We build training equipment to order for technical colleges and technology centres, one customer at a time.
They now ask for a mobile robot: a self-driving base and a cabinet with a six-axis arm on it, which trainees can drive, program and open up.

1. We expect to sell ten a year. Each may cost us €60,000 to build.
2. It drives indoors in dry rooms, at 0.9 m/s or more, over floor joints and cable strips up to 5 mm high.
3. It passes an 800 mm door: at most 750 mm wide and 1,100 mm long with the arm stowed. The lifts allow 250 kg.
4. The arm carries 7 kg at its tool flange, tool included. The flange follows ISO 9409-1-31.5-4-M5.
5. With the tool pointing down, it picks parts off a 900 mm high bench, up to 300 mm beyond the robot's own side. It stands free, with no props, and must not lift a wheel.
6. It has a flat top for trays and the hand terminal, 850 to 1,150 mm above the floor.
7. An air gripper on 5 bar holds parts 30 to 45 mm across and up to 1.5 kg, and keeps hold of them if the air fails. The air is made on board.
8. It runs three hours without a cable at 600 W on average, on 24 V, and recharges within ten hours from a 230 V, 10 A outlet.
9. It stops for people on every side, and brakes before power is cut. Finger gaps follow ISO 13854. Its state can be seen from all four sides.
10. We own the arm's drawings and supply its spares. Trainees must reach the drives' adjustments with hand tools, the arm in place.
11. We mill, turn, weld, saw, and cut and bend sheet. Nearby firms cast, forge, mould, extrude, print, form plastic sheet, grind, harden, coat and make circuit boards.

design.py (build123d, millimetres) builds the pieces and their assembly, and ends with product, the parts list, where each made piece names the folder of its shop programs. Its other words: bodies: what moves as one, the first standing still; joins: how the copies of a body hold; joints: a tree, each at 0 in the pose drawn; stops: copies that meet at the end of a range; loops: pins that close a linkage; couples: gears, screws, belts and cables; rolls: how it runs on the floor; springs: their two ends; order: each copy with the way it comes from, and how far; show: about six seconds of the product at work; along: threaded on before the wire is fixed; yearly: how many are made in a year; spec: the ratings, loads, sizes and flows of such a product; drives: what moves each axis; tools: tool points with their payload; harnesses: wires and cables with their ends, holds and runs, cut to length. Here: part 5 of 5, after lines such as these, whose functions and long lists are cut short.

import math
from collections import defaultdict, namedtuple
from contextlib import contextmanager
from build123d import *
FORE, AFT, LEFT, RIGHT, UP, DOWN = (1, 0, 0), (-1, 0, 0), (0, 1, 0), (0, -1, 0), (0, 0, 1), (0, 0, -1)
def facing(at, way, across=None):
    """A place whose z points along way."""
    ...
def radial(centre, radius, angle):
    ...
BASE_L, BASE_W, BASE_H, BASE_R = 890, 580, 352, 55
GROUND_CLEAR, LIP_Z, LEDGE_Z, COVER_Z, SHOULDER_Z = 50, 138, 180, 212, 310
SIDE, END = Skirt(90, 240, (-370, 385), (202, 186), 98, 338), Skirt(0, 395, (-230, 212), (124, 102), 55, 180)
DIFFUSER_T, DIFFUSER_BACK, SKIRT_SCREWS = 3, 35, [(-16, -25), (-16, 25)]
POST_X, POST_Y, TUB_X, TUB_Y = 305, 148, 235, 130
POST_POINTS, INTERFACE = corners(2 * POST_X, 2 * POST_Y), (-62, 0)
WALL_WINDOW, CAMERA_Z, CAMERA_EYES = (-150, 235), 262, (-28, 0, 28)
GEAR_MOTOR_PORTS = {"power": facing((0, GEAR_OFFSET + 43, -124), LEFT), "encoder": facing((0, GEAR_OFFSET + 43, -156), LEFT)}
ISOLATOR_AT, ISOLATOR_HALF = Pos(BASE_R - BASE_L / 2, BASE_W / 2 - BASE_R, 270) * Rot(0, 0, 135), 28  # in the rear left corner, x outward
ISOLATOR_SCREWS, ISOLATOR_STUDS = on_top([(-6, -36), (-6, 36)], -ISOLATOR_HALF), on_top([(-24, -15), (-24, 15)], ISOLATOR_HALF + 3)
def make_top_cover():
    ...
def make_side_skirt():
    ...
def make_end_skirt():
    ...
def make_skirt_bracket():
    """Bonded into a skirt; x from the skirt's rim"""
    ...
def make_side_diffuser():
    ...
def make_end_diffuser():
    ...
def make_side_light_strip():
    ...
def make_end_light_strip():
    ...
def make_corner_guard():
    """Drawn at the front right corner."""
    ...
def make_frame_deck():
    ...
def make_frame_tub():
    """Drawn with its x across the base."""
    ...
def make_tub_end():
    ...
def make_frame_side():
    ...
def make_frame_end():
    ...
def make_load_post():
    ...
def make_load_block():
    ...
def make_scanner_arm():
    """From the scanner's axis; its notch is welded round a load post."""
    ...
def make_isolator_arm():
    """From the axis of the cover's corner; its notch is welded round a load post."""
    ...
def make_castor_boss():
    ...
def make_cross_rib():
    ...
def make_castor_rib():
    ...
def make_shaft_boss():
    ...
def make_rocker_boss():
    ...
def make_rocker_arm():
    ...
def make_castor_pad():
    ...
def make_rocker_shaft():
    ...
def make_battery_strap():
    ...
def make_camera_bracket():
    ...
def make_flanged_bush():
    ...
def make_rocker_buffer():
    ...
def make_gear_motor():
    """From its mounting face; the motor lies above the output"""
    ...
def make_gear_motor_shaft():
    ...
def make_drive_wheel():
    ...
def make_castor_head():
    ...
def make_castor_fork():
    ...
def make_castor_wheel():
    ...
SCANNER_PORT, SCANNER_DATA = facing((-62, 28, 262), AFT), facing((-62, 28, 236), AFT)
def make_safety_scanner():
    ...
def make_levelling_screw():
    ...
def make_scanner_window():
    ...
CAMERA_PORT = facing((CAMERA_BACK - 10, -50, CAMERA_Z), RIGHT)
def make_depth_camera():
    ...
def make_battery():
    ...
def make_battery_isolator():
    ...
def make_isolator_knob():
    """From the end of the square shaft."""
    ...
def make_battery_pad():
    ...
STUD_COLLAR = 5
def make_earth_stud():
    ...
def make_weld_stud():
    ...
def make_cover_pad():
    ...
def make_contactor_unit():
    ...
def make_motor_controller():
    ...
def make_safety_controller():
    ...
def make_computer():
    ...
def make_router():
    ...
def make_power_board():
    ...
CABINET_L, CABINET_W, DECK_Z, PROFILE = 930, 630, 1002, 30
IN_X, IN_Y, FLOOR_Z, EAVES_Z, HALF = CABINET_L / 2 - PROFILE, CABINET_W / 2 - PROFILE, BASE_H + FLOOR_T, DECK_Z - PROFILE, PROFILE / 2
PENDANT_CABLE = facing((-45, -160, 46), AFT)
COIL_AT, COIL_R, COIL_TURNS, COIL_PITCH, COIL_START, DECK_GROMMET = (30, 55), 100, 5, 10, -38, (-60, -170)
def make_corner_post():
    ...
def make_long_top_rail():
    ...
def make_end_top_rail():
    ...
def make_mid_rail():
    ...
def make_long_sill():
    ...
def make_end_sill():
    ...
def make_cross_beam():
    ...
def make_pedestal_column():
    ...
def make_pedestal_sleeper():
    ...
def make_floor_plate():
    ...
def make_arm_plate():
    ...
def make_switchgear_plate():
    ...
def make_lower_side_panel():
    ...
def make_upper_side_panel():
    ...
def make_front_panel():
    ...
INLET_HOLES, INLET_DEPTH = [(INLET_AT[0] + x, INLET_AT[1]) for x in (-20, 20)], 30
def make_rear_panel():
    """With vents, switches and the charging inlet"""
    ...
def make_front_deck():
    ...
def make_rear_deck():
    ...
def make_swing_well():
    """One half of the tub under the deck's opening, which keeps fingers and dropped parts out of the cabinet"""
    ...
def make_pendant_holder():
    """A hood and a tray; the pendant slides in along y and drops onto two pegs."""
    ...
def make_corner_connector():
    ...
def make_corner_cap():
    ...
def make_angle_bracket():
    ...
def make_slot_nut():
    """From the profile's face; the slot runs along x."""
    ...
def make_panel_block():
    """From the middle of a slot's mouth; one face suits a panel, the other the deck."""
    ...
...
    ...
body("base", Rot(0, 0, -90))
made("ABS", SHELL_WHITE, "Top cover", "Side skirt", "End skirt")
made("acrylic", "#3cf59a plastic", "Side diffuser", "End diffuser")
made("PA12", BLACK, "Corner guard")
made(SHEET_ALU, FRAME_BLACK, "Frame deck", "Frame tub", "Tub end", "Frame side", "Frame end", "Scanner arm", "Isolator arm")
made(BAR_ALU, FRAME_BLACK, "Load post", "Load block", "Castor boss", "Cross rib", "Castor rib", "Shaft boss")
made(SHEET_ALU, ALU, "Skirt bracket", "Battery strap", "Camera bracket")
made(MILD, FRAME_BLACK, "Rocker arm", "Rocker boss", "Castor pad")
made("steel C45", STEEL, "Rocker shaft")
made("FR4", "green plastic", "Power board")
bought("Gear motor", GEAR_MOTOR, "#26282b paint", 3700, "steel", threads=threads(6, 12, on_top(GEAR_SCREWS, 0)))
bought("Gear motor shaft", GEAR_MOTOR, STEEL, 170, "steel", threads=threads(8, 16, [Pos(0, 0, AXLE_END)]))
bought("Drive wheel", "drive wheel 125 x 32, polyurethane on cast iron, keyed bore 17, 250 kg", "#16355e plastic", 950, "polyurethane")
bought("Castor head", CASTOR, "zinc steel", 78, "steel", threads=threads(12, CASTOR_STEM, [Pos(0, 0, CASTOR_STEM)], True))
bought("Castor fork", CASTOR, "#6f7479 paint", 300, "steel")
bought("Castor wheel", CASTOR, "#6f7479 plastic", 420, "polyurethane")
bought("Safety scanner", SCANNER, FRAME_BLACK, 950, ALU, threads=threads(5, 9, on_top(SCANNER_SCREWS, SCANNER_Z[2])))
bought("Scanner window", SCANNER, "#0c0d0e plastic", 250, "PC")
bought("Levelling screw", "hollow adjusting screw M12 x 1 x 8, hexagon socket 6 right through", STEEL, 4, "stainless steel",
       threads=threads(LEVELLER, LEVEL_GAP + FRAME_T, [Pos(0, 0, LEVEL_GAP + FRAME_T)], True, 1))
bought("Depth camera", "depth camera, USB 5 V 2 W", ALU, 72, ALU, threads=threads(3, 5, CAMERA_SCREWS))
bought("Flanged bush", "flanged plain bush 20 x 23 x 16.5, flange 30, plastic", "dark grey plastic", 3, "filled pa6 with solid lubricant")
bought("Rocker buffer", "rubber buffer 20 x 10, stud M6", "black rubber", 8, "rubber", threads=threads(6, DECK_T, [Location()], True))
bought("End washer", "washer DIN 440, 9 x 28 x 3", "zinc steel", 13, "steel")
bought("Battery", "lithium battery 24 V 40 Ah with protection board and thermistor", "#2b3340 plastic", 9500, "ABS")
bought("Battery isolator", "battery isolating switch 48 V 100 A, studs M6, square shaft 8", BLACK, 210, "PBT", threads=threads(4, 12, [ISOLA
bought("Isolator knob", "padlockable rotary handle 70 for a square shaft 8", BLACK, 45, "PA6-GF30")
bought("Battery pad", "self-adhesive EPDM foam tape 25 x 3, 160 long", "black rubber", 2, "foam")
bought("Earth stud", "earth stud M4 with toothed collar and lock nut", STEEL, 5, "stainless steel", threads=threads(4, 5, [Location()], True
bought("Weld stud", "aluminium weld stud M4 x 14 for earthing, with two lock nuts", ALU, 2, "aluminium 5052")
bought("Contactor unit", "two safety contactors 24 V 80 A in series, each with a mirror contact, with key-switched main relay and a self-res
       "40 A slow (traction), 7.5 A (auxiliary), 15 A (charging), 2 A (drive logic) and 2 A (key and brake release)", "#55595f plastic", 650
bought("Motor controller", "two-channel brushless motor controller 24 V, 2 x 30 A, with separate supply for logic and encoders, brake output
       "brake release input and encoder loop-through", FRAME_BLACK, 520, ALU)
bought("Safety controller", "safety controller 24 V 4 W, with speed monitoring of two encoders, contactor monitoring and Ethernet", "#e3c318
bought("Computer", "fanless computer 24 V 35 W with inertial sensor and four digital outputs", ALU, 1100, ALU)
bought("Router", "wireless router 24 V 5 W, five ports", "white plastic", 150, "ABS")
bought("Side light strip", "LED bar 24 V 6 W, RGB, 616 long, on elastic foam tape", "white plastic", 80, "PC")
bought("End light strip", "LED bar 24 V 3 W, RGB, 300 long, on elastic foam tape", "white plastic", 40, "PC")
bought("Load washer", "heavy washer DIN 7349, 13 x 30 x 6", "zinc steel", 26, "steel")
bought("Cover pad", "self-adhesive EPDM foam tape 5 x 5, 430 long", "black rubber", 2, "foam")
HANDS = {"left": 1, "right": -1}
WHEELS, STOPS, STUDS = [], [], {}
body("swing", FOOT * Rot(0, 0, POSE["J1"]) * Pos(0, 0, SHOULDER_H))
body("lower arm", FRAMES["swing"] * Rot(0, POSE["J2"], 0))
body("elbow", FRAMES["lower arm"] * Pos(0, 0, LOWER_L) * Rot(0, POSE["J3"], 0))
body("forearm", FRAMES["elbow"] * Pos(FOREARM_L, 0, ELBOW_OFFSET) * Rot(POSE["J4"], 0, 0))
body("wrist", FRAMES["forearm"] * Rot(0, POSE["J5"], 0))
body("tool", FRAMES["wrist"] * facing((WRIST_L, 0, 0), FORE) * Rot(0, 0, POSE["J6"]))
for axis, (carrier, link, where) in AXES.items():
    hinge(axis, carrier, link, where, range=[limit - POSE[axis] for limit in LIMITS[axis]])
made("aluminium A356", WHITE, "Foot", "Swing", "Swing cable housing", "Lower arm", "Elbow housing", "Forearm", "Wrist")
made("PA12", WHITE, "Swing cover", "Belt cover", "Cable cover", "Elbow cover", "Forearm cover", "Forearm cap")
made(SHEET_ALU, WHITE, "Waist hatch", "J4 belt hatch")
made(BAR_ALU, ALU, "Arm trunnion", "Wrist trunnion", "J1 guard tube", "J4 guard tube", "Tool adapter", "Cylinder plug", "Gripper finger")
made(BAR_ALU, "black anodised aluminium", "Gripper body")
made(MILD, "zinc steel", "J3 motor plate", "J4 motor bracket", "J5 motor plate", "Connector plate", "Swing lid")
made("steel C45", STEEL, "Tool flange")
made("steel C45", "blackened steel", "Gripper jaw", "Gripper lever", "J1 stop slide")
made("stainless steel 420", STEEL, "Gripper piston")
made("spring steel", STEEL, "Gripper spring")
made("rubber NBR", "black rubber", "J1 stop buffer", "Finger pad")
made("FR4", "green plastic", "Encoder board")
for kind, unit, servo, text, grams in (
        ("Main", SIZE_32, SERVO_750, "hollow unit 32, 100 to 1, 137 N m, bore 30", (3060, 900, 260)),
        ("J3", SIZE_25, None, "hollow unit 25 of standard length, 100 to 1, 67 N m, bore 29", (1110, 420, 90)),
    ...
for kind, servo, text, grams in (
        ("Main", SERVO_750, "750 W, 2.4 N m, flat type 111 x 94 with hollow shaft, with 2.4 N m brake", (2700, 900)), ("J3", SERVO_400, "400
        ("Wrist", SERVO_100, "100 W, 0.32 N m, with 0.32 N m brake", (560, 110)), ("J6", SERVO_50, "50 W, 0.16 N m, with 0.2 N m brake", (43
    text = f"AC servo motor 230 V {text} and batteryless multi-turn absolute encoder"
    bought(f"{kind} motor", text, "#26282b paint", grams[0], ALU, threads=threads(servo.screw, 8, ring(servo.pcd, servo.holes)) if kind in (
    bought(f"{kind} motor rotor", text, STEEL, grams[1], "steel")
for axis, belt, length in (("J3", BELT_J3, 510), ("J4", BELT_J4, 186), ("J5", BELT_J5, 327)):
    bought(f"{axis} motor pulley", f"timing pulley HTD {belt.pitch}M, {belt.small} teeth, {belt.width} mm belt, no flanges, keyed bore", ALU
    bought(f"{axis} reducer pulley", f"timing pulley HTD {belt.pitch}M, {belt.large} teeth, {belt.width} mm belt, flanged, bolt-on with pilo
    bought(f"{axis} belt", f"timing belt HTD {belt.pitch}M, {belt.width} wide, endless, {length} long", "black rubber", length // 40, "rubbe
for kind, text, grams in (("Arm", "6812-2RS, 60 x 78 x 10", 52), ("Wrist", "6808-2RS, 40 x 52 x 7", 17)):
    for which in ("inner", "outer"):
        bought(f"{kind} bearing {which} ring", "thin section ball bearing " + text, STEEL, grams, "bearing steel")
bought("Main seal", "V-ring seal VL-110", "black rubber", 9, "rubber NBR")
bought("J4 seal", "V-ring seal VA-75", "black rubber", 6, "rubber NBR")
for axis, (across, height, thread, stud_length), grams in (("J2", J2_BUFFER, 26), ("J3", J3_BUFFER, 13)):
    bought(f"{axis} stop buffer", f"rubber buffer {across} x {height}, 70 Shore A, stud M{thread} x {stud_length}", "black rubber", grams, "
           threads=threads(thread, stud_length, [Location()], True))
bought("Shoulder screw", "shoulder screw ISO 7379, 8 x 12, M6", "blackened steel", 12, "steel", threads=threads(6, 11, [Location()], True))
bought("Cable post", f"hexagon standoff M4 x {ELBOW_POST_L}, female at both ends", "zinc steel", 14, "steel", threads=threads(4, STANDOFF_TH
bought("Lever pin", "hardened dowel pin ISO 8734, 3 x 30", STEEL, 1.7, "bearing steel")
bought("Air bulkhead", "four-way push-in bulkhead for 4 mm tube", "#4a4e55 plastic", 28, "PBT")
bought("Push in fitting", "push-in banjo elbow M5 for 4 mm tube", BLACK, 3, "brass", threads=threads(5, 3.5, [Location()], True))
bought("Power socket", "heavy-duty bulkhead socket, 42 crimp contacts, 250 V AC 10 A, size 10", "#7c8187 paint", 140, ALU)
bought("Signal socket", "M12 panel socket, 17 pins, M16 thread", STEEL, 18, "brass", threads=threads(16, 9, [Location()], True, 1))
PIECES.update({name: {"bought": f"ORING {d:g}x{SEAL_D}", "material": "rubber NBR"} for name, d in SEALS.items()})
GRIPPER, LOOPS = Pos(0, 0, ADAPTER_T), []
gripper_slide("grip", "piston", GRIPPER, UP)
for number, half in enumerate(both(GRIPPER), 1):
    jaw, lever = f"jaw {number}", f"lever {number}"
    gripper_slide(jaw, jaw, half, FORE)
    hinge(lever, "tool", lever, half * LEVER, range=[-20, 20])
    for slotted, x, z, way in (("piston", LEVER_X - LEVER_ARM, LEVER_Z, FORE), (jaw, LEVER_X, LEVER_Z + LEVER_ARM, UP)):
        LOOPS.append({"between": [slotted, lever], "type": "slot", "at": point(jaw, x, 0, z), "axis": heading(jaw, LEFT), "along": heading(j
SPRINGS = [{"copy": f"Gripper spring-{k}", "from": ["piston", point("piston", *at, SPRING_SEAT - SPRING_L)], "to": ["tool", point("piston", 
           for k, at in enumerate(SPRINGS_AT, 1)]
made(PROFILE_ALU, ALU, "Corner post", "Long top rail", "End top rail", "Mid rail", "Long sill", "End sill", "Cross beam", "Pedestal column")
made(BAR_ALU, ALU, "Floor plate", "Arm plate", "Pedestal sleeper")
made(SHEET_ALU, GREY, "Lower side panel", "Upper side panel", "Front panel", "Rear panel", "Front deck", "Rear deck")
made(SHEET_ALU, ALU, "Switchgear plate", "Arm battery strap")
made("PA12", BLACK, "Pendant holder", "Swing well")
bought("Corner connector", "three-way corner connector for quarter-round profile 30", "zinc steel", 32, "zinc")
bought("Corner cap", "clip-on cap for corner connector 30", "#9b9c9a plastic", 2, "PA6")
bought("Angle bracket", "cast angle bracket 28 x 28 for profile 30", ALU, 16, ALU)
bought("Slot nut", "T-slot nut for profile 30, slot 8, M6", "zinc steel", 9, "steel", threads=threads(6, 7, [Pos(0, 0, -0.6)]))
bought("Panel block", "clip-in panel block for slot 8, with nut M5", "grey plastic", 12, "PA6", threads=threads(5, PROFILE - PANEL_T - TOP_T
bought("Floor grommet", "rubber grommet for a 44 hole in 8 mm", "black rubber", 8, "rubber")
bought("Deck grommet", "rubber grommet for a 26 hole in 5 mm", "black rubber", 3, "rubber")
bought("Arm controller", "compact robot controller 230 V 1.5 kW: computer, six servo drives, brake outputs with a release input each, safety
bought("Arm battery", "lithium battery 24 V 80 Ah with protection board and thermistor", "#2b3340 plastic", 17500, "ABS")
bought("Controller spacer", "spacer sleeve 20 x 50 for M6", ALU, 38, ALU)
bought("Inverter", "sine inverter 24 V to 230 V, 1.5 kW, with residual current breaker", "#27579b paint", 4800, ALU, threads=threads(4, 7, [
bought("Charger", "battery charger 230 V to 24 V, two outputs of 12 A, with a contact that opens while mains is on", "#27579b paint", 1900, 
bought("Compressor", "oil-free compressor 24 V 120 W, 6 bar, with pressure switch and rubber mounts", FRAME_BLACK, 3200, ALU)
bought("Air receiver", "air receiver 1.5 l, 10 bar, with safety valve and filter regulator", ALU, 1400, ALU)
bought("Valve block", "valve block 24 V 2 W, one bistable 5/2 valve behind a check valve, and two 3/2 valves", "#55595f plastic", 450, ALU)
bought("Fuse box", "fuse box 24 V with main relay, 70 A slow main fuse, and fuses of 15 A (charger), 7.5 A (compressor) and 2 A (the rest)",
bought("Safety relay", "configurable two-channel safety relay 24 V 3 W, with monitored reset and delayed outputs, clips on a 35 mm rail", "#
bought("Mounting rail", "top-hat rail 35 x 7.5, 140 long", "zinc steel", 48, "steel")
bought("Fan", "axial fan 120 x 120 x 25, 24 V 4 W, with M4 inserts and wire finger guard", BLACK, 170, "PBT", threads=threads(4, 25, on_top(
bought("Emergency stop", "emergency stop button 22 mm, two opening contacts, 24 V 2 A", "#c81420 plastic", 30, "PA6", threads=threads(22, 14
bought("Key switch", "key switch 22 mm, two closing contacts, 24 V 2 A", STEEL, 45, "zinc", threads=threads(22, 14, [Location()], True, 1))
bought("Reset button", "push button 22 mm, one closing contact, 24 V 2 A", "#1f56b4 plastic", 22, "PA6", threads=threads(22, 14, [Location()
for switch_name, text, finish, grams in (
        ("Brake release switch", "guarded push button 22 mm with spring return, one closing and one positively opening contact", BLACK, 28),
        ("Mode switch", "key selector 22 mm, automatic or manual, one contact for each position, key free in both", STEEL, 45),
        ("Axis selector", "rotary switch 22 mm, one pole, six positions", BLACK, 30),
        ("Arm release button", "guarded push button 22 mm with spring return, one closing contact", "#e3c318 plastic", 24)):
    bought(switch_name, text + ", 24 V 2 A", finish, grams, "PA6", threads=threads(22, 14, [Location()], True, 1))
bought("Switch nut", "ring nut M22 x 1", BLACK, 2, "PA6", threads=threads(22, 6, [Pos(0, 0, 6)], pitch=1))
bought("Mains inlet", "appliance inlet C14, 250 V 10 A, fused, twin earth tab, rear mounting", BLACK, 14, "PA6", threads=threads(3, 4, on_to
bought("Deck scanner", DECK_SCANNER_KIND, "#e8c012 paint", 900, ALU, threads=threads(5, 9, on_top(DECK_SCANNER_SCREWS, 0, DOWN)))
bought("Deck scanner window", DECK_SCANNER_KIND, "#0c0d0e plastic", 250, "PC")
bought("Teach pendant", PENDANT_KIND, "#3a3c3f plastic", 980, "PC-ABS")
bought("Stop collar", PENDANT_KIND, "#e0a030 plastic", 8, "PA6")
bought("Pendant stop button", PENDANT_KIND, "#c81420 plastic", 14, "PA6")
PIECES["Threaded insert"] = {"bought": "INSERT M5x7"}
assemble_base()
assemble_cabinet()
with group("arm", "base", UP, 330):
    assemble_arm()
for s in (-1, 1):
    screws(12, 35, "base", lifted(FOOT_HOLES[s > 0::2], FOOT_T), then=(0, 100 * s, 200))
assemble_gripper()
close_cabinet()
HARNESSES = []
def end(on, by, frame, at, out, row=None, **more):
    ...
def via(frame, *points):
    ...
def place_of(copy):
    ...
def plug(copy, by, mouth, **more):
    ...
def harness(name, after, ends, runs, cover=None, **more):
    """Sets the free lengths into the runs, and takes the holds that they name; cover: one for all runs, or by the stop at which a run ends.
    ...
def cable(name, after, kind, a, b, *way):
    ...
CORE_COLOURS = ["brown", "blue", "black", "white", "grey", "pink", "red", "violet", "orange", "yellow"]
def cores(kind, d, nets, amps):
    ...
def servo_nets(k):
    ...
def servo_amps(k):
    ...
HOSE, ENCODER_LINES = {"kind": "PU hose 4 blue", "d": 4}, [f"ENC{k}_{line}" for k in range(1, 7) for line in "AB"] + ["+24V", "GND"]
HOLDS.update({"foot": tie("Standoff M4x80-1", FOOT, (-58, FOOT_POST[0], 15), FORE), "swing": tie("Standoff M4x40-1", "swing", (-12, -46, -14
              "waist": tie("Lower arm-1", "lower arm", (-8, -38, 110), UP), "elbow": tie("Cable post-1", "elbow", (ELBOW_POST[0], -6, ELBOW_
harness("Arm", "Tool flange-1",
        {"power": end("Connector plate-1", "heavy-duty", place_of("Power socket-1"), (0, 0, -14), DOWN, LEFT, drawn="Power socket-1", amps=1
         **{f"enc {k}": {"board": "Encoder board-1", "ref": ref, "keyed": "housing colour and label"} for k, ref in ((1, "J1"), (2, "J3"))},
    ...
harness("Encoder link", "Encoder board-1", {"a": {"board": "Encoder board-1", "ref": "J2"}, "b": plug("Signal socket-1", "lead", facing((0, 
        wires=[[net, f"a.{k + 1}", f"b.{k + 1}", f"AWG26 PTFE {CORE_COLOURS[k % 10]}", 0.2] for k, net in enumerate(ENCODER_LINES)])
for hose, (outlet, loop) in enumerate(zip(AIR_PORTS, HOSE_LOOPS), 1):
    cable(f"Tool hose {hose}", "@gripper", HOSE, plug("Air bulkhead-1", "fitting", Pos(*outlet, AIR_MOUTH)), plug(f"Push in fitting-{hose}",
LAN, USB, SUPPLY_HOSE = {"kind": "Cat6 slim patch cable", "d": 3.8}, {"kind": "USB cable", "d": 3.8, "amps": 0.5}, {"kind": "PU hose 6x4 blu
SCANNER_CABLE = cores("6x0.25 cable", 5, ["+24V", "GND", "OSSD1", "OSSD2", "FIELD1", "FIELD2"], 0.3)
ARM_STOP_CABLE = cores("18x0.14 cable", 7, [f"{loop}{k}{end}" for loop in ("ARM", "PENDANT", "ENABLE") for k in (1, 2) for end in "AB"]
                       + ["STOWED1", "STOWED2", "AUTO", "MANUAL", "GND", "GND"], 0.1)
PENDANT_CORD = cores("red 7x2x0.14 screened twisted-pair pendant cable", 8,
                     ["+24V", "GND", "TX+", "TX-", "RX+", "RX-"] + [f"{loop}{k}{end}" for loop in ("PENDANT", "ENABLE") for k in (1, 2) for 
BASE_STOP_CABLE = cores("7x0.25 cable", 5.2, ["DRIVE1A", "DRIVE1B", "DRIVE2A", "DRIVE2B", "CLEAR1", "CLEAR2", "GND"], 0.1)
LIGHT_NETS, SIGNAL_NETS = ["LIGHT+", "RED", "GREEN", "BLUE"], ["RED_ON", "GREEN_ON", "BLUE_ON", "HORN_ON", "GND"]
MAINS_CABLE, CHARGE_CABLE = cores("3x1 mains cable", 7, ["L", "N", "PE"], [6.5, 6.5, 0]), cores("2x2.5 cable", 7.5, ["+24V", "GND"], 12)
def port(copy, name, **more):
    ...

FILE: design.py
def power_board(ref):
    return {"board": "Power board-1", "ref": ref, "keyed": "housing colour and label"}


def pair(name, after, size, amps, a, b, *way, nets=("+24V", "GND")):
    colours = zip(nets, ("red", "black", "green", "blue", "white"))
    harness(name, after, {"a": a, "b": b}, [["a", *way, "b"]], "sleeve" if len(nets) > 2 else None,
            wires=[[net, f"a.{k}", f"b.{k}", f"{size} {colour}", amps] for k, (net, colour) in enumerate(colours, 1)])


def stud(name, way, **more):
    copy = STUDS[name]
    return {"on": copy, "by": "ring M4", "at": point(place_of(copy), 0, 0, STUD_COLLAR), "out": heading("base", way), "row": heading(place_of(copy), UP), **more}


def earth(name, after, a, b, *way):
    harness(name, after, {"a": a, "b": b}, [["a", *way, "b"]], wires=[["PE", "a.1", "b.1", "1.5 mm2 green-yellow"]])


def led(*points):
    return via("base", *points)


def contact(switch, y=0, by="ferrule", **more):
    return plug(switch, by, facing((0, y, -40), DOWN), **more)


def light_lead(kind, skirt, number, y):
    return plug(f"{kind} light strip-{number}", "lead", facing((skirt.rim - DIFFUSER_BACK - 16, y, LEDGE_Z + 6), AFT))


def wire_base(after="@camera"):
    isolator = {name: end("Battery isolator-1", "ring M6", "base", (ISOLATOR_AT * at).position, FORE, UP) for name, at in zip(("in", "out"), ISOLATOR_STUDS)}
    HOLDS["breakout"] = {"at": point("base", -115, 45, 305), "along": heading("base", (-1, 1, 0))}
    harness("Base battery", after, {"battery": port("Battery-1", "out"), "unit": port("Contactor unit-1", "in"), **isolator},
            [["battery", "breakout"], ["unit", "breakout"], ["breakout", *led((-160, 122, 262), (-185, POST_Y, 255)), "isolator"], ["isolator", "in"], ["isolator", "out"]],
            wires=[[net, a, b, f"10 mm2 silicone {colour}", 29] for net, a, b, colour in (
                ("BATTERY+", "battery.1", "in.1", "red"), ("+24V", "out.1", "unit.1", "red"), ("GND", "battery.2", "unit.2", "black"))])
    pair("Traction supply", after, "6 mm2 silicone", 25, port("Contactor unit-1", "out"), port("Motor controller-1", "in"))
    pair("Board supply", after, "AWG18", 4, port("Contactor unit-1", "aux"), power_board("J1"))
    for k, (hand, s) in enumerate(HANDS.items(), 1):
        cable(f"{hand.title()} motor", after, cores("5x1.5 flex cable", 8, ["U", "V", "W", "BRAKE+", "BRAKE-"], [9, 9, 9, 0.5, 0.5]),
              plug(f"Gear motor-{k}", "Mega-Fit 2x3", GEAR_MOTOR_PORTS["power"]), port("Motor controller-1", f"{hand} power"))
        cable(f"{hand.title()} encoder", after, cores("6x0.14 screened flex cable", 4.5, ["+5V", "GND", "A+", "A-", "B+", "B-"], 0.1),
              plug(f"Gear motor-{k}", "Micro-Fit 2x3", GEAR_MOTOR_PORTS["encoder"]), port("Motor controller-1", f"{hand} encoder"))
        pair(f"{hand.title()} lights", after, "AWG24", 0.4, power_board(f"J{4 + k}"), light_lead("Side", SIDE, k, -s * WALL_WINDOW[0]),
             *led((WALL_WINDOW[0] - 8, s * POST_Y, 210)), nets=LIGHT_NETS)
        pair(f"End lights {k}", after, "AWG24", 0.2, light_lead("Side", SIDE, k, 295), light_lead("End", END, 3 - k, -140), *led((-332 * s, 174 * s, 186)), nets=LIGHT_NETS)
    pair("Safety supply", after, "AWG20", 1, power_board("J3"), port("Safety controller-1", "in"), nets=("+24V_SAFE", "GND"))
    pair("Light signal", after, "AWG24", 0.01, power_board("J7"), port("Computer-1", "signals"), *led((-170, -POST_Y, 225), (-90, -215, 235), (40, -225, 245)), nets=SIGNAL_NETS)
    pair("Drive logic", after, "AWG22", 1, port("Contactor unit-1", "logic"), port("Motor controller-1", "logic"), nets=("+24V_LOGIC", "GND", "RELEASE", "RELEASE_RETURN"))
    cable("Wheel speeds", after, LAN, port("Motor controller-1", "speed"), port("Safety controller-1", "speed"))
    pair("Computer supply", after, "AWG20", 1.5, power_board("J2"), port("Computer-1", "in"), *led((-185, -POST_Y, 240)), nets=("+24V_PC", "GND"))
    pair("Router supply", after, "AWG20", 0.3, power_board("J4"), port("Router-1", "in"), *led((-160, -POST_Y, 212)), "router 1", "router 2", nets=("+24V_NET", "GND"))
    cable("Contactor coils", after, cores("8x0.25 cable", 6.3, ["K1+", "K1-", "K2+", "K2-", "MIRROR1A", "MIRROR1B", "MIRROR2A", "MIRROR2B"], 0.2),
          port("Safety controller-1", "coils"), port("Contactor unit-1", "coils"))
    cable("Front scanner", after, SCANNER_CABLE, plug("Safety scanner-1", "M12 8", SCANNER_PORT), port("Safety controller-1", "front"),
          "scanner 1", "scanner 2", *led((-130, 140, 250), (-135, 20, 280)))
    cable("Rear scanner", after, SCANNER_CABLE, plug("Safety scanner-2", "M12 8", SCANNER_PORT), port("Safety controller-1", "rear"), *led((-175, -POST_Y, 262)))
    cable("Motor bus", after, USB, port("Computer-1", "motors"), port("Motor controller-1", "usb"), *led((-150, -POST_Y, 250)))
    cable("Camera", after, USB, plug("Depth camera-1", "USB-C", CAMERA_PORT), port("Computer-1", "camera"), *led((-345, -150, 315), (-310, -178, 315)), "camera")
    cable("Base network", after, LAN, port("Computer-1", "lan"), port("Router-1", "computer"))
    cable("Safety network", after, LAN, port("Safety controller-1", "lan"), port("Router-1", "safety"), *led((-120, -POST_Y, 245), (-90, -205, 212), (90, -225, 215)))
    front, rear = (plug(f"Safety scanner-{k}", "M12 4", SCANNER_DATA) for k in (1, 2))
    cable("Front scans", after, LAN, front, port("Router-1", "front"), "front scans 1", "front scans 2",
          *led((-125, 145, 225), (-150, 0, 300), (-112, -POST_Y, 262), (-85, -190, 300), (0, -180, 336)), "front scans 3")
    cable("Rear scans", after, LAN, rear, port("Router-1", "rear"), *led((-230, -180, 260), (-175, -175, 325)), "rear scans 1", "rear scans 2")


def through_floor(x, y):
    return led((INTERFACE[0] + x, INTERFACE[1] + y, BASE_H - 15), (INTERFACE[0] + x, INTERFACE[1] + y, FLOOR_Z + 15))


def parting(name, by, x, y, upper=False):
    """One half of a plug pair above the floor's grommet, where the cabinet parts from the base."""
    return {"by": by, "at": point("base", INTERFACE[0] + 2 * x, INTERFACE[1] + 2 * y, FLOOR_Z + 90), "out": heading("base", UP if upper else DOWN), "row": heading("base", FORE),
            "mates": f"{name} tail.b" if upper else f"{name}.a"}


def parted(name, kind, in_base, by, x, y, *way):
    """Lays the base's share of a cable, and gives the plug with which the cabinet's share begins."""
    cable(f"{name} tail", "@camera", kind, in_base, parting(name, by, x, y), *way, *through_floor(x, y))
    return parting(name, by, x, y, True)


def coil_turn(k, start):
    return [(*radial(COIL_AT, COIL_R, COIL_START - a), DECK_Z + COIL_PITCH * (COIL_TURNS - k)) for a in range(start, 360, 45)]


def wire_cabinet(after="@gripper"):
    pair("Arm battery", after, "16 mm2 silicone", 48, port("Arm battery-1", "out"), port("Fuse box-1", "battery"), *led((-85, -60, 530)), "battery")
    pair("Inverter supply", after, "16 mm2 silicone", 42, port("Fuse box-1", "inverter"), port("Inverter-1", "in"), "inverter", *led((-100, -200, 590), (-150, -232, 595)))
    pair("Compressor supply", after, "AWG18", 5, port("Fuse box-1", "compressor"), port("Compressor-1", "in"), "compressor", *led((-95, 190, 590)), "compressor 2")
    pair("Relay supply", after, "AWG22", 0.5, port("Fuse box-1", "relay"), port("Safety relay-1", "in"))
    cable("Controller mains", after, MAINS_CABLE, port("Inverter-1", "out"), port("Arm controller-1", "mains"), *led((-260, -210, 605), (-125, -200, 560)))
    cable("Arm power", after, cores("36x0.5 screened cable", 14, [net for k in range(1, 7) for net in servo_nets(k)], [a for k in range(1, 7) for a in servo_amps(k)]),
          port("Arm controller-1", "power", amps=10), plug("Power socket-1", "heavy-duty", Pos(0, 0, 8) * Rot(0, 0, 90), exit=heading("base", RIGHT), amps=10),
          "arm power", *led((-330, -10, 598), (-425, -100, 600), (-428, -165, 670)))
    cable("Arm signals", after, cores("7x2x0.14 screened twisted-pair cable", 7, ENCODER_LINES, 0.2), port("Arm controller-1", "signal"),
          plug("Signal socket-1", "M12 17", Pos(0, 0, 13) * Rot(0, 0, 90), exit=heading("base", LEFT)), "arm signals", *led((-370, 90, 598), (-430, 110, 650)))
    cable("Valve coils", after, cores("5x0.25 cable", 5.2, ["GRIP", "OPEN", "BLOW1", "BLOW2", "GND"], 0.1),
          port("Arm controller-1", "valves"), port("Valve block-1", "coils"), *led((-100, 215, 700), (-130, 205, 830)))
    cable("Arm stop", after, ARM_STOP_CABLE, port("Arm controller-1", "safety"), port("Safety relay-1", "arm"), *led((-35, -30, 690)))
    cable("Base stop", after, BASE_STOP_CABLE, parted("Base stop", BASE_STOP_CABLE, port("Safety controller-1", "link"), "Micro-Fit 2x4", -8, 8), port("Safety relay-1", "base"), "base stop")
    network = parted("Arm network", LAN, port("Router-1", "arm"), "M12 8", 8, 8, *led((60, -235, 235), (-100, -200, 235), (-135, -POST_Y, 265)))
    cable("Arm network", after, LAN, network, port("Arm controller-1", "lan"))
    cable("Base charging", after, CHARGE_CABLE, parted("Base charging", CHARGE_CABLE, port("Contactor unit-1", "charge"), "XT60", 7, -8), port("Charger-1", "base"),
          "charging", *led((-90, -250, 640), (-130, -250, 790)))
    earth("Frame earth", after, stud("frame", FORE, after="@camera"), stud("floor to frame", RIGHT), *through_floor(0, 14))
    earth("Floor earth", after, stud("floor to switchgear", AFT), stud("switchgear to floor", LEFT))
    earth("Inverter earth", after, stud("floor to inverter", LEFT), stud("inverter", LEFT))
    earth("Foot earth", after, stud("floor to foot", RIGHT), stud("foot", LEFT), "foot earth", *led((-420, 150, 700)))
    cable("Cabinet charging", after, CHARGE_CABLE, port("Charger-1", "cabinet"), port("Fuse box-1", "charger"), *led((-110, -225, 825)))
    pair("Mains on", after, "AWG22", 0.1, port("Charger-1", "mains on"), port("Safety relay-1", "mains on"), *led((-105, -215, 790), (-10, -100, 790)), nets=("UNPLUGGED_A", "UNPLUGGED_B"))
    cable("Compressor hose", after, SUPPLY_HOSE, port("Compressor-1", "air"), port("Air receiver-1", "in"), *led((-225, 190, 660), (-190, 178, 790)))
    cable("Valve hose", after, SUPPLY_HOSE, port("Air receiver-1", "out"), port("Valve block-1", "air"))
    for k, inlet in enumerate(AIR_PORTS, 1):
        cable(f"Foot hose {k}", after, HOSE, port("Valve block-1", str(k)), plug("Air bulkhead-2", "fitting", Pos(*inlet, AIR_MOUTH)), *led((-395, 130, 755 + 5 * k)))

    after = "@rear panel"
    cable("Charger mains", after, MAINS_CABLE, plug("Mains inlet-1", "spade 4.8", facing((0, 6, -INLET_DEPTH), DOWN), pitch=8), port("Charger-1", "in"))
    earth("Inlet earth", after, plug("Mains inlet-1", "spade 4.8", facing((0, -6, -INLET_DEPTH), DOWN)), stud("rear panel to inlet", UP))
    earth("Panel earth", after, stud("rear panel", (0, 1, 1)), stud("switchgear to rear panel", RIGHT),
          *led((-420, -180, 720)), "earth", *led((-140, -180, 708), (-128, -210, 708), (-116, -232, 710)))
    pair("Key switch", after, "AWG22", 0.2, contact("Key switch-1", 4), port("Fuse box-1", "key"), "key", *led((-170, -170, 868), (-115, -170, 880)), nets=("KEY1A", "KEY1B"))
    key_lines = cores("4x0.5 cable", 5.6, ["KEY2A", "KEY2B", "KEY2A", "RELEASE"], [0.2, 0.2, 1, 1])
    harness("Base key", after, {"a": parted("Base key", key_lines, port("Contactor unit-1", "key"), "Micro-Fit 2x2", -8, -7),
                                "key": contact("Key switch-1", -4), "release": contact("Brake release switch-1", -4)},
            [["a", *led((-100, -60, 490), (-150, -104, 430), (-412, -108, 410)), "base key"], ["base key", *led((-415, -175, 620)), "key"],
             ["base key", "wheel release", *led((-405, -268, 780), (-395, -262, 900)), "release"]], "sleeve",
            wires=[["KEY2A", "a.1", "key.1", "AWG22 red", 0.2], ["KEY2B", "a.2", "key.2", "AWG22 black", 0.2],
                   ["KEY2A", "a.3", "release.1", "AWG22 red", 1], ["RELEASE", "a.4", "release.2", "AWG22 orange", 1]])
    controls = [("RESET_A", "button.1"), ("RESET_B", "button.2"), ("AUTO_A", "mode.1"), ("AUTO_B", "mode.2"), ("MANUAL_A", "mode.3"), ("MANUAL_B", "mode.4"),
                ("BRAKED_A", "release.1"), ("BRAKED_B", "release.2")]
    harness("Panel controls", after, {"relay": port("Safety relay-1", "panel"), "button": contact("Reset button-1"), "mode": contact("Mode switch-1", pitch=3.5),
                                      "release": contact("Brake release switch-1", 4)},
            [["button", "reset", *led((-258, -108, 850), (-170, -140, 866), (-115, -140, 880), (-20, 0, 890)), "relay"],
             ["mode", *led((-395, -135, 900), (-415, -105, 865)), "reset"], ["release", *led((-385, -190, 915), (-420, -115, 860)), "reset"]], "sleeve",
            wires=[[net, f"relay.{k}", pin, f"AWG22 {CORE_COLOURS[k]}", 0.1] for k, (net, pin) in enumerate(controls, 1)])
    harness("Arm brake release", after, {"controller": port("Arm controller-1", "release"), "button": contact("Arm release button-1"),
                                         "selector": contact("Axis selector-1", by="solder", pitch=2)},
            [["controller", "arm release 1", "arm release 2", "arm release 3"], ["arm release 3", *led((-405, 268, 780), (-395, 262, 900)), "button"],
             ["arm release 3", *led((-410, 250, 780), (-385, 190, 900)), "selector"]], "sleeve",
            wires=[["+24V_BRAKES", "controller.7", "button.1", "AWG24 red", 0.5], ["PRESSED", "button.2", "selector.7", "AWG24 orange", 0.5]]
            + [[f"RELEASE{k}", f"selector.{k}", f"controller.{k}", f"AWG24 {CORE_COLOURS[k - 1]}", 0.5] for k in range(1, 7)])
    for k, s in ((1, 1), (2, -1)):
        pair(f"Fan {k}", after, "AWG24", 0.2, plug(f"Fan-{k}", "lead", facing((s * 52, -40, 25), UP)), port("Fuse box-1", f"fan {k}"),
             *led((-400, s * 170, 825), (-320, s * 150, 850)), f"fan {k}", *led((-115, s * 190, 875)))
    cable("Rear stop", after, cores("4x0.25 cable", 4.5, ["STOP1A", "STOP1B", "STOP2A", "STOP2B"], 0.1),
          contact("Emergency stop-1", pitch=3.5), port("Safety relay-1", "stop"), "rear stop", *led((-258, -115, 860), (-170, -160, 866), (-115, -160, 880), (-20, -20, 880)))
    cable("Deck scanner", "@front deck", SCANNER_CABLE, plug("Deck scanner-1", "M12 8", DECK_SCANNER_PORT), port("Safety relay-1", "scanner"), "deck 1", "deck 2")
    earth("Front deck earth", "@front deck", stud("switchgear to front deck", UP), stud("front deck", RIGHT), *led((-60, 50, 880)))
    earth("Rear deck earth", "@rear deck", stud("switchgear to rear deck", LEFT), stud("rear deck", FORE))
    for hand, s in HANDS.items():
        earth(f"{hand.title()} lower panel earth", "@rear deck", stud(f"floor to {hand} lower panel", AFT), stud(f"{hand} lower panel", FORE))
        earth(f"{hand.title()} upper panel earth", "@rear deck", stud(f"switchgear to {hand} upper panel", (0, s, 0)), stud(f"{hand} upper panel", DOWN))
    earth("Front panel earth", "@rear deck", stud("floor to front panel", AFT), stud("front panel", LEFT))
    coil = [p for k in range(COIL_TURNS) for p in coil_turn(k, 0 if k else 110)]  # it lies loose on the deck, and pays out as the pendant is carried away
    cable("Pendant", "Teach pendant-1", PENDANT_CORD, plug("Teach pendant-1", "mould", PENDANT_CABLE), port("Arm controller-1", "pendant"),
          *led(*coil), "pendant", *led((DECK_GROMMET[0] + 30, DECK_GROMMET[1] + 22, DECK_Z + 44), (*DECK_GROMMET, DECK_Z - 10), (-30, -200, 760), (-80, -115, 580)))


wire_base()
wire_cabinet()

if __name__ == "__main__":
    assembly = Compound(children=[
        *copies("Frame deck", make_frame_deck()),  # Frame deck
        *copies("Frame tub", make_frame_tub()),  # Frame tub
        *copies("Tub end", make_tub_end()),  # Tub end
        *copies("Shaft boss", make_shaft_boss()),  # Shaft boss
        *copies("Castor boss", make_castor_boss()),  # Castor boss
        *copies("Cross rib", make_cross_rib()),  # Cross rib
        *copies("Castor rib", make_castor_rib()),  # Castor rib
        *copies("Load post", make_load_post()),  # Load post
        *copies("Frame side", make_frame_side()),  # Frame side
        *copies("Frame end", make_frame_end()),  # Frame end
        *copies("Load block", make_load_block()),  # Load block
        *copies("Scanner arm", make_scanner_arm()),  # Scanner arm
        *copies("Isolator arm", make_isolator_arm()),  # Isolator arm
        *copies("Rocker buffer", make_rocker_buffer()),  # Rocker buffer
        *copies("Rocker shaft", make_rocker_shaft()),  # Rocker shaft
        *copies("Rocker arm", make_rocker_arm()),  # Rocker arm
        *copies("Rocker boss", make_rocker_boss()),  # Rocker boss
        *copies("Castor pad", make_castor_pad()),  # Castor pad
        *copies("Flanged bush", make_flanged_bush()),  # Flanged bush
        *copies("Gear motor", make_gear_motor()),  # Gear motor
        *copies("Gear motor shaft", make_gear_motor_shaft()),  # Gear motor shaft
        *copies("Cap screw M6x20", make_cap_screw(6, 20)),  # Cap screw M6x20
        *copies("Drive wheel", make_drive_wheel()),  # Drive wheel
        *copies("End washer", make_end_washer()),  # End washer
        *copies("Cap screw M8x16", make_cap_screw(8, 16)),  # Cap screw M8x16
        *copies("Castor head", make_castor_head()),  # Castor head
        *copies("Castor fork", make_castor_fork()),  # Castor fork
        *copies("Castor wheel", make_castor_wheel()),  # Castor wheel
        *copies("Tie mount", make_tie_mount()),  # Tie mount
        *copies("Earth stud", make_earth_stud()),  # Earth stud
        *copies("Contactor unit", make_contactor_unit()),  # Contactor unit
        *copies("Cap screw M4x8", make_cap_screw(4, 8)),  # Cap screw M4x8
        *copies("Motor controller", make_motor_controller()),  # Motor controller
        *copies("Safety controller", make_safety_controller()),  # Safety controller
        *copies("Computer", make_computer()),  # Computer
        *copies("Router", make_router()),  # Router
        *copies("Standoff M3x8", make_standoff(3, 8)),  # Standoff M3x8
        *copies("Power board", make_power_board()),  # Power board
        *copies("Button screw M3x6", make_button_screw(3, 6)),  # Button screw M3x6
        *copies("Battery", make_battery()),  # Battery
        *copies("Battery pad", make_battery_pad()),  # Battery pad
        *copies("Battery strap", make_battery_strap()),  # Battery strap
        *copies("Cap screw M5x8", make_cap_screw(5, 8)),  # Cap screw M5x8
        *copies("Safety scanner", make_safety_scanner()),  # Safety scanner
        *copies("Scanner window", make_scanner_window()),  # Scanner window
        *copies("Levelling screw", make_levelling_screw()),  # Levelling screw
        *copies("Button screw M5x16", make_button_screw(5, 16)),  # Button screw M5x16
        *copies("Side skirt", make_side_skirt()),  # Side skirt
        *copies("Skirt bracket", make_skirt_bracket()),  # Skirt bracket
        *copies("Button screw M5x10", make_button_screw(5, 10)),  # Button screw M5x10
        *copies("Side light strip", make_side_light_strip()),  # Side light strip
        *copies("Side diffuser", make_side_diffuser()),  # Side diffuser
        *copies("End skirt", make_end_skirt()),  # End skirt
        *copies("End light strip", make_end_light_strip()),  # End light strip
        *copies("End diffuser", make_end_diffuser()),  # End diffuser
        *copies("Corner guard", make_corner_guard()),  # Corner guard
        *copies("Countersunk screw M5x12", make_countersunk_screw(5, 12)),  # Countersunk screw M5x12
        *copies("Battery isolator", make_battery_isolator()),  # Battery isolator
        *copies("Camera bracket", make_camera_bracket()),  # Camera bracket
        *copies("Depth camera", make_depth_camera()),  # Depth camera
        *copies("Cover pad", make_cover_pad()),  # Cover pad
        *copies("Top cover", make_top_cover()),  # Top cover
        *copies("Isolator knob", make_isolator_knob()),  # Isolator knob
        *copies("Cap screw M4x20", make_cap_screw(4, 20)),  # Cap screw M4x20
        *copies("Load washer", make_load_washer()),  # Load washer
        *copies("Floor plate", make_floor_plate()),  # Floor plate
        *copies("Floor grommet", make_floor_grommet()),  # Floor grommet
        *copies("Corner post", make_corner_post()),  # Corner post
        *copies("Countersunk screw M6x25", make_countersunk_screw(6, 25)),  # Countersunk screw M6x25
        *copies("Pedestal sleeper", make_pedestal_sleeper()),  # Pedestal sleeper
        *copies("Pedestal column", make_pedestal_column()),  # Pedestal column
        *copies("Countersunk screw M8x55", make_countersunk_screw(8, 55)),  # Countersunk screw M8x55
        *copies("Long sill", make_long_sill()),  # Long sill
        *copies("Cap screw M4x12", make_cap_screw(4, 12)),  # Cap screw M4x12
        *copies("End sill", make_end_sill()),  # End sill
        *copies("Slot nut", make_slot_nut()),  # Slot nut
        *copies("Mid rail", make_mid_rail()),  # Mid rail
        *copies("Cross beam", make_cross_beam()),  # Cross beam
        *copies("Angle bracket", make_angle_bracket()),  # Angle bracket
        *copies("Button screw M6x12", make_button_screw(6, 12)),  # Button screw M6x12
        *copies("Long top rail", make_long_top_rail()),  # Long top rail
        *copies("End top rail", make_end_top_rail()),  # End top rail
        *copies("Corner connector", make_corner_connector()),  # Corner connector
        *copies("Countersunk screw M6x16", make_countersunk_screw(6, 16)),  # Countersunk screw M6x16
        *copies("Corner cap", make_corner_cap()),  # Corner cap
        *copies("Cap screw M12x35", make_cap_screw(12, 35)),  # Cap screw M12x35
        *copies("Cap screw M12x65", make_cap_screw(12, 65)),  # Cap screw M12x65
        *copies("Switchgear plate", make_switchgear_plate()),  # Switchgear plate
        *copies("Fuse box", make_fuse_box()),  # Fuse box
        *copies("Mounting rail", make_mounting_rail()),  # Mounting rail
        *copies("Button screw M4x6", make_button_screw(4, 6)),  # Button screw M4x6
        *copies("Safety relay", make_safety_relay()),  # Safety relay
        *copies("Cap screw M6x12", make_cap_screw(6, 12)),  # Cap screw M6x12
        *copies("Arm battery", make_arm_battery()),  # Arm battery
        *copies("Arm battery strap", make_arm_battery_strap()),  # Arm battery strap
        *copies("Arm controller", make_arm_controller()),  # Arm controller
        *copies("Controller spacer", make_controller_spacer()),  # Controller spacer
        *copies("Cap screw M6x60", make_cap_screw(6, 60)),  # Cap screw M6x60
        *copies("Cap screw M6x10", make_cap_screw(6, 10)),  # Cap screw M6x10
        *copies("Inverter", make_inverter()),  # Inverter
        *copies("Cap screw M5x10", make_cap_screw(5, 10)),  # Cap screw M5x10
        *copies("Compressor", make_compressor()),  # Compressor
        *copies("Arm plate", make_arm_plate()),  # Arm plate
        *copies("Cap screw M8x90", make_cap_screw(8, 90)),  # Cap screw M8x90
        *copies("Dowel pin 8x20", make_dowel_pin(8, 20)),  # Dowel pin 8x20
        *copies("Charger", make_charger()),  # Charger
        *copies("Air receiver", make_air_receiver()),  # Air receiver
        *copies("Valve block", make_valve_block()),  # Valve block
        *copies("Foot", make_foot()),  # Foot
        *copies("J1 stop slide", make_j1_stop_slide()),  # J1 stop slide
        *copies("Shoulder screw", make_shoulder_screw()),  # Shoulder screw
        *copies("J1 stop buffer", make_j1_stop_buffer()),  # J1 stop buffer
        *copies("Main reducer housing", make_main_reducer_housing()),  # Main reducer housing
        *copies("Main reducer output", make_main_reducer_output()),  # Main reducer output
        *copies("Main wave generator", make_main_wave_generator()),  # Main wave generator
        *copies("Main motor", make_main_motor()),  # Main motor
        *copies("Main motor rotor", make_main_motor_rotor()),  # Main motor rotor
        *copies("Cap screw M5x16", make_cap_screw(5, 16)),  # Cap screw M5x16
        *copies("Cap screw M5x20", make_cap_screw(5, 20)),  # Cap screw M5x20
        *copies("Main seal", make_main_seal()),  # Main seal
        *copies("J1 guard tube", make_j1_guard_tube()),  # J1 guard tube
        *copies("Swing", make_swing()),  # Swing
        *copies("Cap screw M10x10", make_cap_screw(10, 10)),  # Cap screw M10x10
        *copies("Cap screw M8x25", make_cap_screw(8, 25)),  # Cap screw M8x25
        *copies("Lower arm", make_lower_arm()),  # Lower arm
        *copies("Arm bearing inner ring", make_arm_bearing_inner_ring()),  # Arm bearing inner ring
        *copies("Arm bearing outer ring", make_arm_bearing_outer_ring()),  # Arm bearing outer ring
        *copies("J2 stop buffer", make_j2_stop_buffer()),  # J2 stop buffer
        *copies("Swing cable housing", make_swing_cable_housing()),  # Swing cable housing
        *copies("Standoff M4x40", make_standoff(4, 40)),  # Standoff M4x40
        *copies("Cable clip 14", make_cable_clip(14)),  # Cable clip 14
        *copies("Dowel pin 6x12", make_dowel_pin(6, 12)),  # Dowel pin 6x12
        *copies("Cap screw M6x18", make_cap_screw(6, 18)),  # Cap screw M6x18
        *copies("Arm trunnion", make_arm_trunnion()),  # Arm trunnion
        *copies("Elbow housing", make_elbow_housing()),  # Elbow housing
        *copies("J3 stop buffer", make_j3_stop_buffer()),  # J3 stop buffer
        *copies("Cable post", make_cable_post()),  # Cable post
        *copies("Button screw M4x20", make_button_screw(4, 20)),  # Button screw M4x20
        *copies("J3 reducer housing", make_j3_reducer_housing()),  # J3 reducer housing
        *copies("J3 reducer output", make_j3_reducer_output()),  # J3 reducer output
        *copies("J3 wave generator", make_j3_wave_generator()),  # J3 wave generator
        *copies("J3 reducer pulley", make_j3_reducer_pulley()),  # J3 reducer pulley
        *copies("Button screw M3x16", make_button_screw(3, 16)),  # Button screw M3x16
        *copies("Cap screw M4x16", make_cap_screw(4, 16)),  # Cap screw M4x16
        *copies("Cap screw M5x18", make_cap_screw(5, 18)),  # Cap screw M5x18
        *copies("Standoff M4x30", make_standoff(4, 30)),  # Standoff M4x30
        *copies("Cable clip 12", make_cable_clip(12)),  # Cable clip 12
        *copies("J3 motor plate", make_j3_motor_plate()),  # J3 motor plate
        *copies("J3 motor", make_j3_motor()),  # J3 motor
        *copies("J3 motor rotor", make_j3_motor_rotor()),  # J3 motor rotor
        *copies("Button screw M4x10", make_button_screw(4, 10)),  # Button screw M4x10
        *copies("J3 motor pulley", make_j3_motor_pulley()),  # J3 motor pulley
        *copies("J3 belt", make_j3_belt()),  # J3 belt
        *copies("J4 reducer housing", make_j4_reducer_housing()),  # J4 reducer housing
        *copies("J4 reducer output", make_j4_reducer_output()),  # J4 reducer output
        *copies("J4 wave generator", make_j4_wave_generator()),  # J4 wave generator
        *copies("J4 reducer pulley", make_j4_reducer_pulley()),  # J4 reducer pulley
        *copies("Button screw M3x14", make_button_screw(3, 14)),  # Button screw M3x14
        *copies("Standoff M5x15", make_standoff(5, 15)),  # Standoff M5x15
        *copies("J4 seal", make_j4_seal()),  # J4 seal
        *copies("J4 motor bracket", make_j4_motor_bracket()),  # J4 motor bracket
        *copies("Wrist motor", make_wrist_motor()),  # Wrist motor

        *copies("Wrist motor rotor", make_wrist_motor_rotor()),  # Wrist motor rotor
        *copies("Button screw M3x8", make_button_screw(3, 8)),  # Button screw M3x8
        *copies("J4 motor pulley", make_j4_motor_pulley()),  # J4 motor pulley
        *copies("J4 belt", make_j4_belt()),  # J4 belt
        *copies("Cap screw M4x10", make_cap_screw(4, 10)),  # Cap screw M4x10
        *copies("J4 guard tube", make_j4_guard_tube()),  # J4 guard tube
        *copies("Forearm", make_forearm()),  # Forearm
        *copies("Forearm cap", make_forearm_cap()),  # Forearm cap
        *copies("Wrist", make_wrist()),  # Wrist
        *copies("Wrist bearing inner ring", make_wrist_bearing_inner_ring()),  # Wrist bearing inner ring
        *copies("Wrist bearing outer ring", make_wrist_bearing_outer_ring()),  # Wrist bearing outer ring
        *copies("J5 reducer housing", make_j5_reducer_housing()),  # J5 reducer housing
        *copies("J5 reducer output", make_j5_reducer_output()),  # J5 reducer output
        *copies("J5 wave generator", make_j5_wave_generator()),  # J5 wave generator
        *copies("J5 reducer pulley", make_j5_reducer_pulley()),  # J5 reducer pulley
        *copies("Cap screw M3x12", make_cap_screw(3, 12)),  # Cap screw M3x12
        *copies("Cap screw M4x14", make_cap_screw(4, 14)),  # Cap screw M4x14
        *copies("J6 reducer housing", make_j6_reducer_housing()),  # J6 reducer housing
        *copies("J6 reducer output", make_j6_reducer_output()),  # J6 reducer output
        *copies("J6 wave generator", make_j6_wave_generator()),  # J6 wave generator
        *copies("J6 motor", make_j6_motor()),  # J6 motor
        *copies("J6 motor rotor", make_j6_motor_rotor()),  # J6 motor rotor
        *copies("Cap screw M2.5x10", make_cap_screw(2.5, 10)),  # Cap screw M2.5x10
        *copies("Wrist trunnion", make_wrist_trunnion()),  # Wrist trunnion
        *copies("Cap screw M3x8", make_cap_screw(3, 8)),  # Cap screw M3x8
        *copies("Cable clip 4", make_cable_clip(4)),  # Cable clip 4
        *copies("Button screw M4x8", make_button_screw(4, 8)),  # Button screw M4x8
        *copies("J5 motor plate", make_j5_motor_plate()),  # J5 motor plate
        *copies("J5 motor pulley", make_j5_motor_pulley()),  # J5 motor pulley
        *copies("Standoff M4x55", make_standoff(4, 55)),  # Standoff M4x55
        *copies("Cable clip 11", make_cable_clip(11)),  # Cable clip 11
        *copies("J5 belt", make_j5_belt()),  # J5 belt
        *copies("Air bulkhead", make_air_bulkhead()),  # Air bulkhead
        *copies("Cap screw M3x10", make_cap_screw(3, 10)),  # Cap screw M3x10
        *copies("Tool flange", make_tool_flange()),  # Tool flange
        *copies("Cap screw M2.5x12", make_cap_screw(2.5, 12)),  # Cap screw M2.5x12
        *copies("Connector plate", make_connector_plate()),  # Connector plate
        *copies("Power socket", make_power_socket()),  # Power socket
        *copies("Signal socket", make_signal_socket()),  # Signal socket
        *copies("Standoff M4x80", make_standoff(4, 80)),  # Standoff M4x80
        *copies("Encoder board", make_encoder_board()),  # Encoder board
        *copies("Swing lid", make_swing_lid()),  # Swing lid
        *copies("Swing cover", make_swing_cover()),  # Swing cover
        *copies("Belt cover", make_belt_cover()),  # Belt cover
        *copies("Cable cover", make_cable_cover()),  # Cable cover
        *copies("Waist hatch", make_waist_hatch()),  # Waist hatch
        *copies("J4 belt hatch", make_j4_belt_hatch()),  # J4 belt hatch
        *copies("Elbow cover", make_elbow_cover()),  # Elbow cover
        *copies("Cap screw M4x30", make_cap_screw(4, 30)),  # Cap screw M4x30
        *copies("Forearm cover", make_forearm_cover()),  # Forearm cover
        *copies("Dowel pin 5x20", make_dowel_pin(5, 20)),  # Dowel pin 5x20
        *copies("Tool adapter", make_tool_adapter()),  # Tool adapter
        *copies("Dowel pin 3x8", make_dowel_pin(3, 8)),  # Dowel pin 3x8
        *copies("Gripper body", make_gripper_body()),  # Gripper body
        *copies("Rod seal", make_rod_seal()),  # Rod seal
        *copies("Gripper spring", make_gripper_spring()),  # Gripper spring
        *copies("Gripper piston", make_gripper_piston()),  # Gripper piston
        *copies("Piston seal", make_piston_seal()),  # Piston seal
        *copies("Gripper jaw", make_gripper_jaw()),  # Gripper jaw
        *copies("Gripper lever", make_gripper_lever()),  # Gripper lever
        *copies("Lever pin", make_lever_pin()),  # Lever pin
        *copies("Set screw M4x8", make_set_screw(4, 8)),  # Set screw M4x8
        *copies("Cylinder plug", make_cylinder_plug()),  # Cylinder plug
        *copies("Plug seal", make_plug_seal()),  # Plug seal
        *copies("Gripper finger", make_gripper_finger()),  # Gripper finger
        *copies("Finger pad", make_finger_pad()),  # Finger pad
        *copies("Push in fitting", make_push_in_fitting()),  # Push in fitting
        *copies("Cap screw M4x40", make_cap_screw(4, 40)),  # Cap screw M4x40
        *copies("Swing well", make_swing_well()),  # Swing well
        *copies("Threaded insert", make_threaded_insert()),  # Threaded insert
        *copies("Panel block", make_panel_block()),  # Panel block
        *copies("Rear panel", make_rear_panel()),  # Rear panel
        *copies("Weld stud", make_weld_stud()),  # Weld stud
        *copies("Fan", make_fan()),  # Fan
        *copies("Mains inlet", make_mains_inlet()),  # Mains inlet
        *copies("Emergency stop", make_emergency_stop()),  # Emergency stop
        *copies("Switch nut", make_switch_nut()),  # Switch nut
        *copies("Key switch", make_key_switch()),  # Key switch
        *copies("Reset button", make_reset_button()),  # Reset button
        *copies("Brake release switch", make_guarded_button()),  # Brake release switch
        *copies("Mode switch", make_key_switch()),  # Mode switch
        *copies("Axis selector", make_axis_selector()),  # Axis selector
        *copies("Arm release button", make_guarded_button()),  # Arm release button
        *copies("Front deck", make_front_deck()),  # Front deck
        *copies("Deck grommet", make_deck_grommet()),  # Deck grommet
        *copies("Deck scanner", make_deck_scanner()),  # Deck scanner
        *copies("Deck scanner window", make_deck_scanner_window()),  # Deck scanner window
        *copies("Pendant holder", make_pendant_holder()),  # Pendant holder
        *copies("Button screw M5x12", make_button_screw(5, 12)),  # Button screw M5x12
        *copies("Rear deck", make_rear_deck()),  # Rear deck
        *copies("Countersunk screw M5x16", make_countersunk_screw(5, 16)),  # Countersunk screw M5x16
        *copies("Teach pendant", make_teach_pendant()),  # Teach pendant
        *copies("Stop collar", make_stop_collar()),  # Stop collar
        *copies("Pendant stop button", make_pendant_stop_button()),  # Pendant stop button
        *copies("Lower side panel", make_lower_side_panel()),  # Lower side panel
        *copies("Upper side panel", make_upper_side_panel()),  # Upper side panel
        *copies("Front panel", make_front_panel()),  # Front panel
    ])

product = {
    "name": "Mobile robot with arm cabinet",
    "yearly": 10,
    "pieces": PIECES, "bodies": BODIES, "joins": JOINS, "joints": JOINTS, "couples": COUPLES, "loops": LOOPS, "springs": SPRINGS, "drives": DRIVES, "order": ORDER,
    "stops": STOPS + [{"joint": "grip", "at": s * STROKE, "between": ["Gripper piston-1", other]} for s, other in ((1, "Gripper body-1"), (-1, "Cylinder plug-1"))],
    # The ranges are the bare arm's; the controller keeps it off the deck and what stands there, and the tool off the forearm.
    # The base drives with its camera ahead, and only creeps the other way.
    "rolls": {"along": heading("base", AFT), "wheels": WHEELS},
    "tools": [{"on": "Tool flange-1", "at": point("tool", 0, 0, 0), "payload_kg": 7}],
    # Supply rails; the isolator at the rear left corner parts the base battery from all of its own
    #   24 V 25 A (60 A for seconds) on 40 A, base battery: safety contactors > motor controller > each gear motor (phases and brake)
    #   24 V 1 A on 2 A, base battery, ahead of the contactors: logic of the motor controller > 5 V > both wheel encoders, which so stay alive in every stop
    #   24 V 4 A on 7.5 A, base battery: contactor unit > power board > computer, router, safety controller, four light strips, buzzer
    #   24 V 1 A on 2 A, base battery, ahead of its relay: key switch; brake release switch > both wheel brakes, only while it is held, for pushing the robot by hand
    #   24 V 1 A, safety controller: both safety scanners, contactor coils;  5 V USB, computer: depth camera
    #   24 V 48 A (80 A for seconds) on 70 A, arm battery: fuse box > inverter, compressor, safety relay, deck scanner, two fans
    #   230 V 4 A (6.5 A for seconds), inverter: arm controller > power cable > foot > arm harness > six motors and their 24 V brakes
    #   24 V, arm controller: four valve coils (grip, open, two blow-offs), pendant, arm release button, encoder board > 5 V > six absolute encoders, which need no cell
    #   230 V 4 A, inlet: charger > both batteries
    # The key switch closes the main relays of both batteries. Earth runs from the inlet to the switchgear plate, and on to floor, frame, inverter, arm and each panel.
    # Either stop button opens the safety relay: arm and base brake on their ramps and then lose power (category 1), until the reset button is pressed.
    # So does the brake release switch, and there is no reset while it is held or stuck. The base restarts only if the mirror contacts of both contactors have closed.
    # In automatic mode the arm runs only while the base is still and the fields of all three scanners are clear; the base only while the arm is stowed and the mains cord is out.
    # In manual mode the base is off and braked, and the arm moves at 250 mm/s at most, whatever the fields, while the pendant's enabling switch is held in its middle position.
    # With the drives off, the arm release button opens the brake of the one axis that the selector names, while it is held.
    # The safety controller reads both wheel encoders and picks the scanners' fields by speed; the scans reach the computer through the router.
    "harnesses": HARNESSES,
    "spec": {"grams": 225000,  # estimate: base 65 kg, arm 52, controller 28.5, cabinet 50, supply, air and tool 30
             "permitted": {axis: {"speed": speed, "acceleration": acceleration} for axis, (speed, acceleration) in PERMITTED.items()},
             "size": [CABINET_W, CABINET_L, None], "volts": 24, "watts": 600, "run_hours": 3,
             "mates": [["Tool flange-1", "PCD 31.5"]],
             "flows": [{"of": "air", "bar": 5, "bore": 1.5, "in": point(PLACES["Push in fitting"][2 + k] * HOSE_MOUTH, 0, 0, -2),
                        "out": point(FRAMES["tool"] * GRIPPER, *nozzle, GRIPPER_L - 1)} for k, nozzle in enumerate(NOZZLES)]},
    "show": [{"light": True, "move": {"roll": 500}, "seconds": 1.5},
             {"move": {"J1": 55, "J2": -10, "J5": 65, "J6": 90, "grip": STROKE}, "seconds": 1.5},
             {"move": {"J2": 15, "J3": -5}, "seconds": 1.2},
             {"move": {"grip": -STROKE}, "seconds": 0.3},
             {"move": {"J2": -10, "J3": -20, "J4": 90}, "seconds": 1.2},
             {"move": {"J1": -55, "J4": 0, "J6": -90}, "seconds": 2.3},
             {"move": {"J2": 15, "J3": -5}, "seconds": 1.2},
             {"move": {"grip": STROKE}, "seconds": 0.3},
             {"move": {"J1": 0, "J2": 0, "J3": 0, "J5": 0, "J6": 0, "grip": 0}, "seconds": 1.5},
             {"move": {"roll": 1000}, "seconds": 1.5}],
}
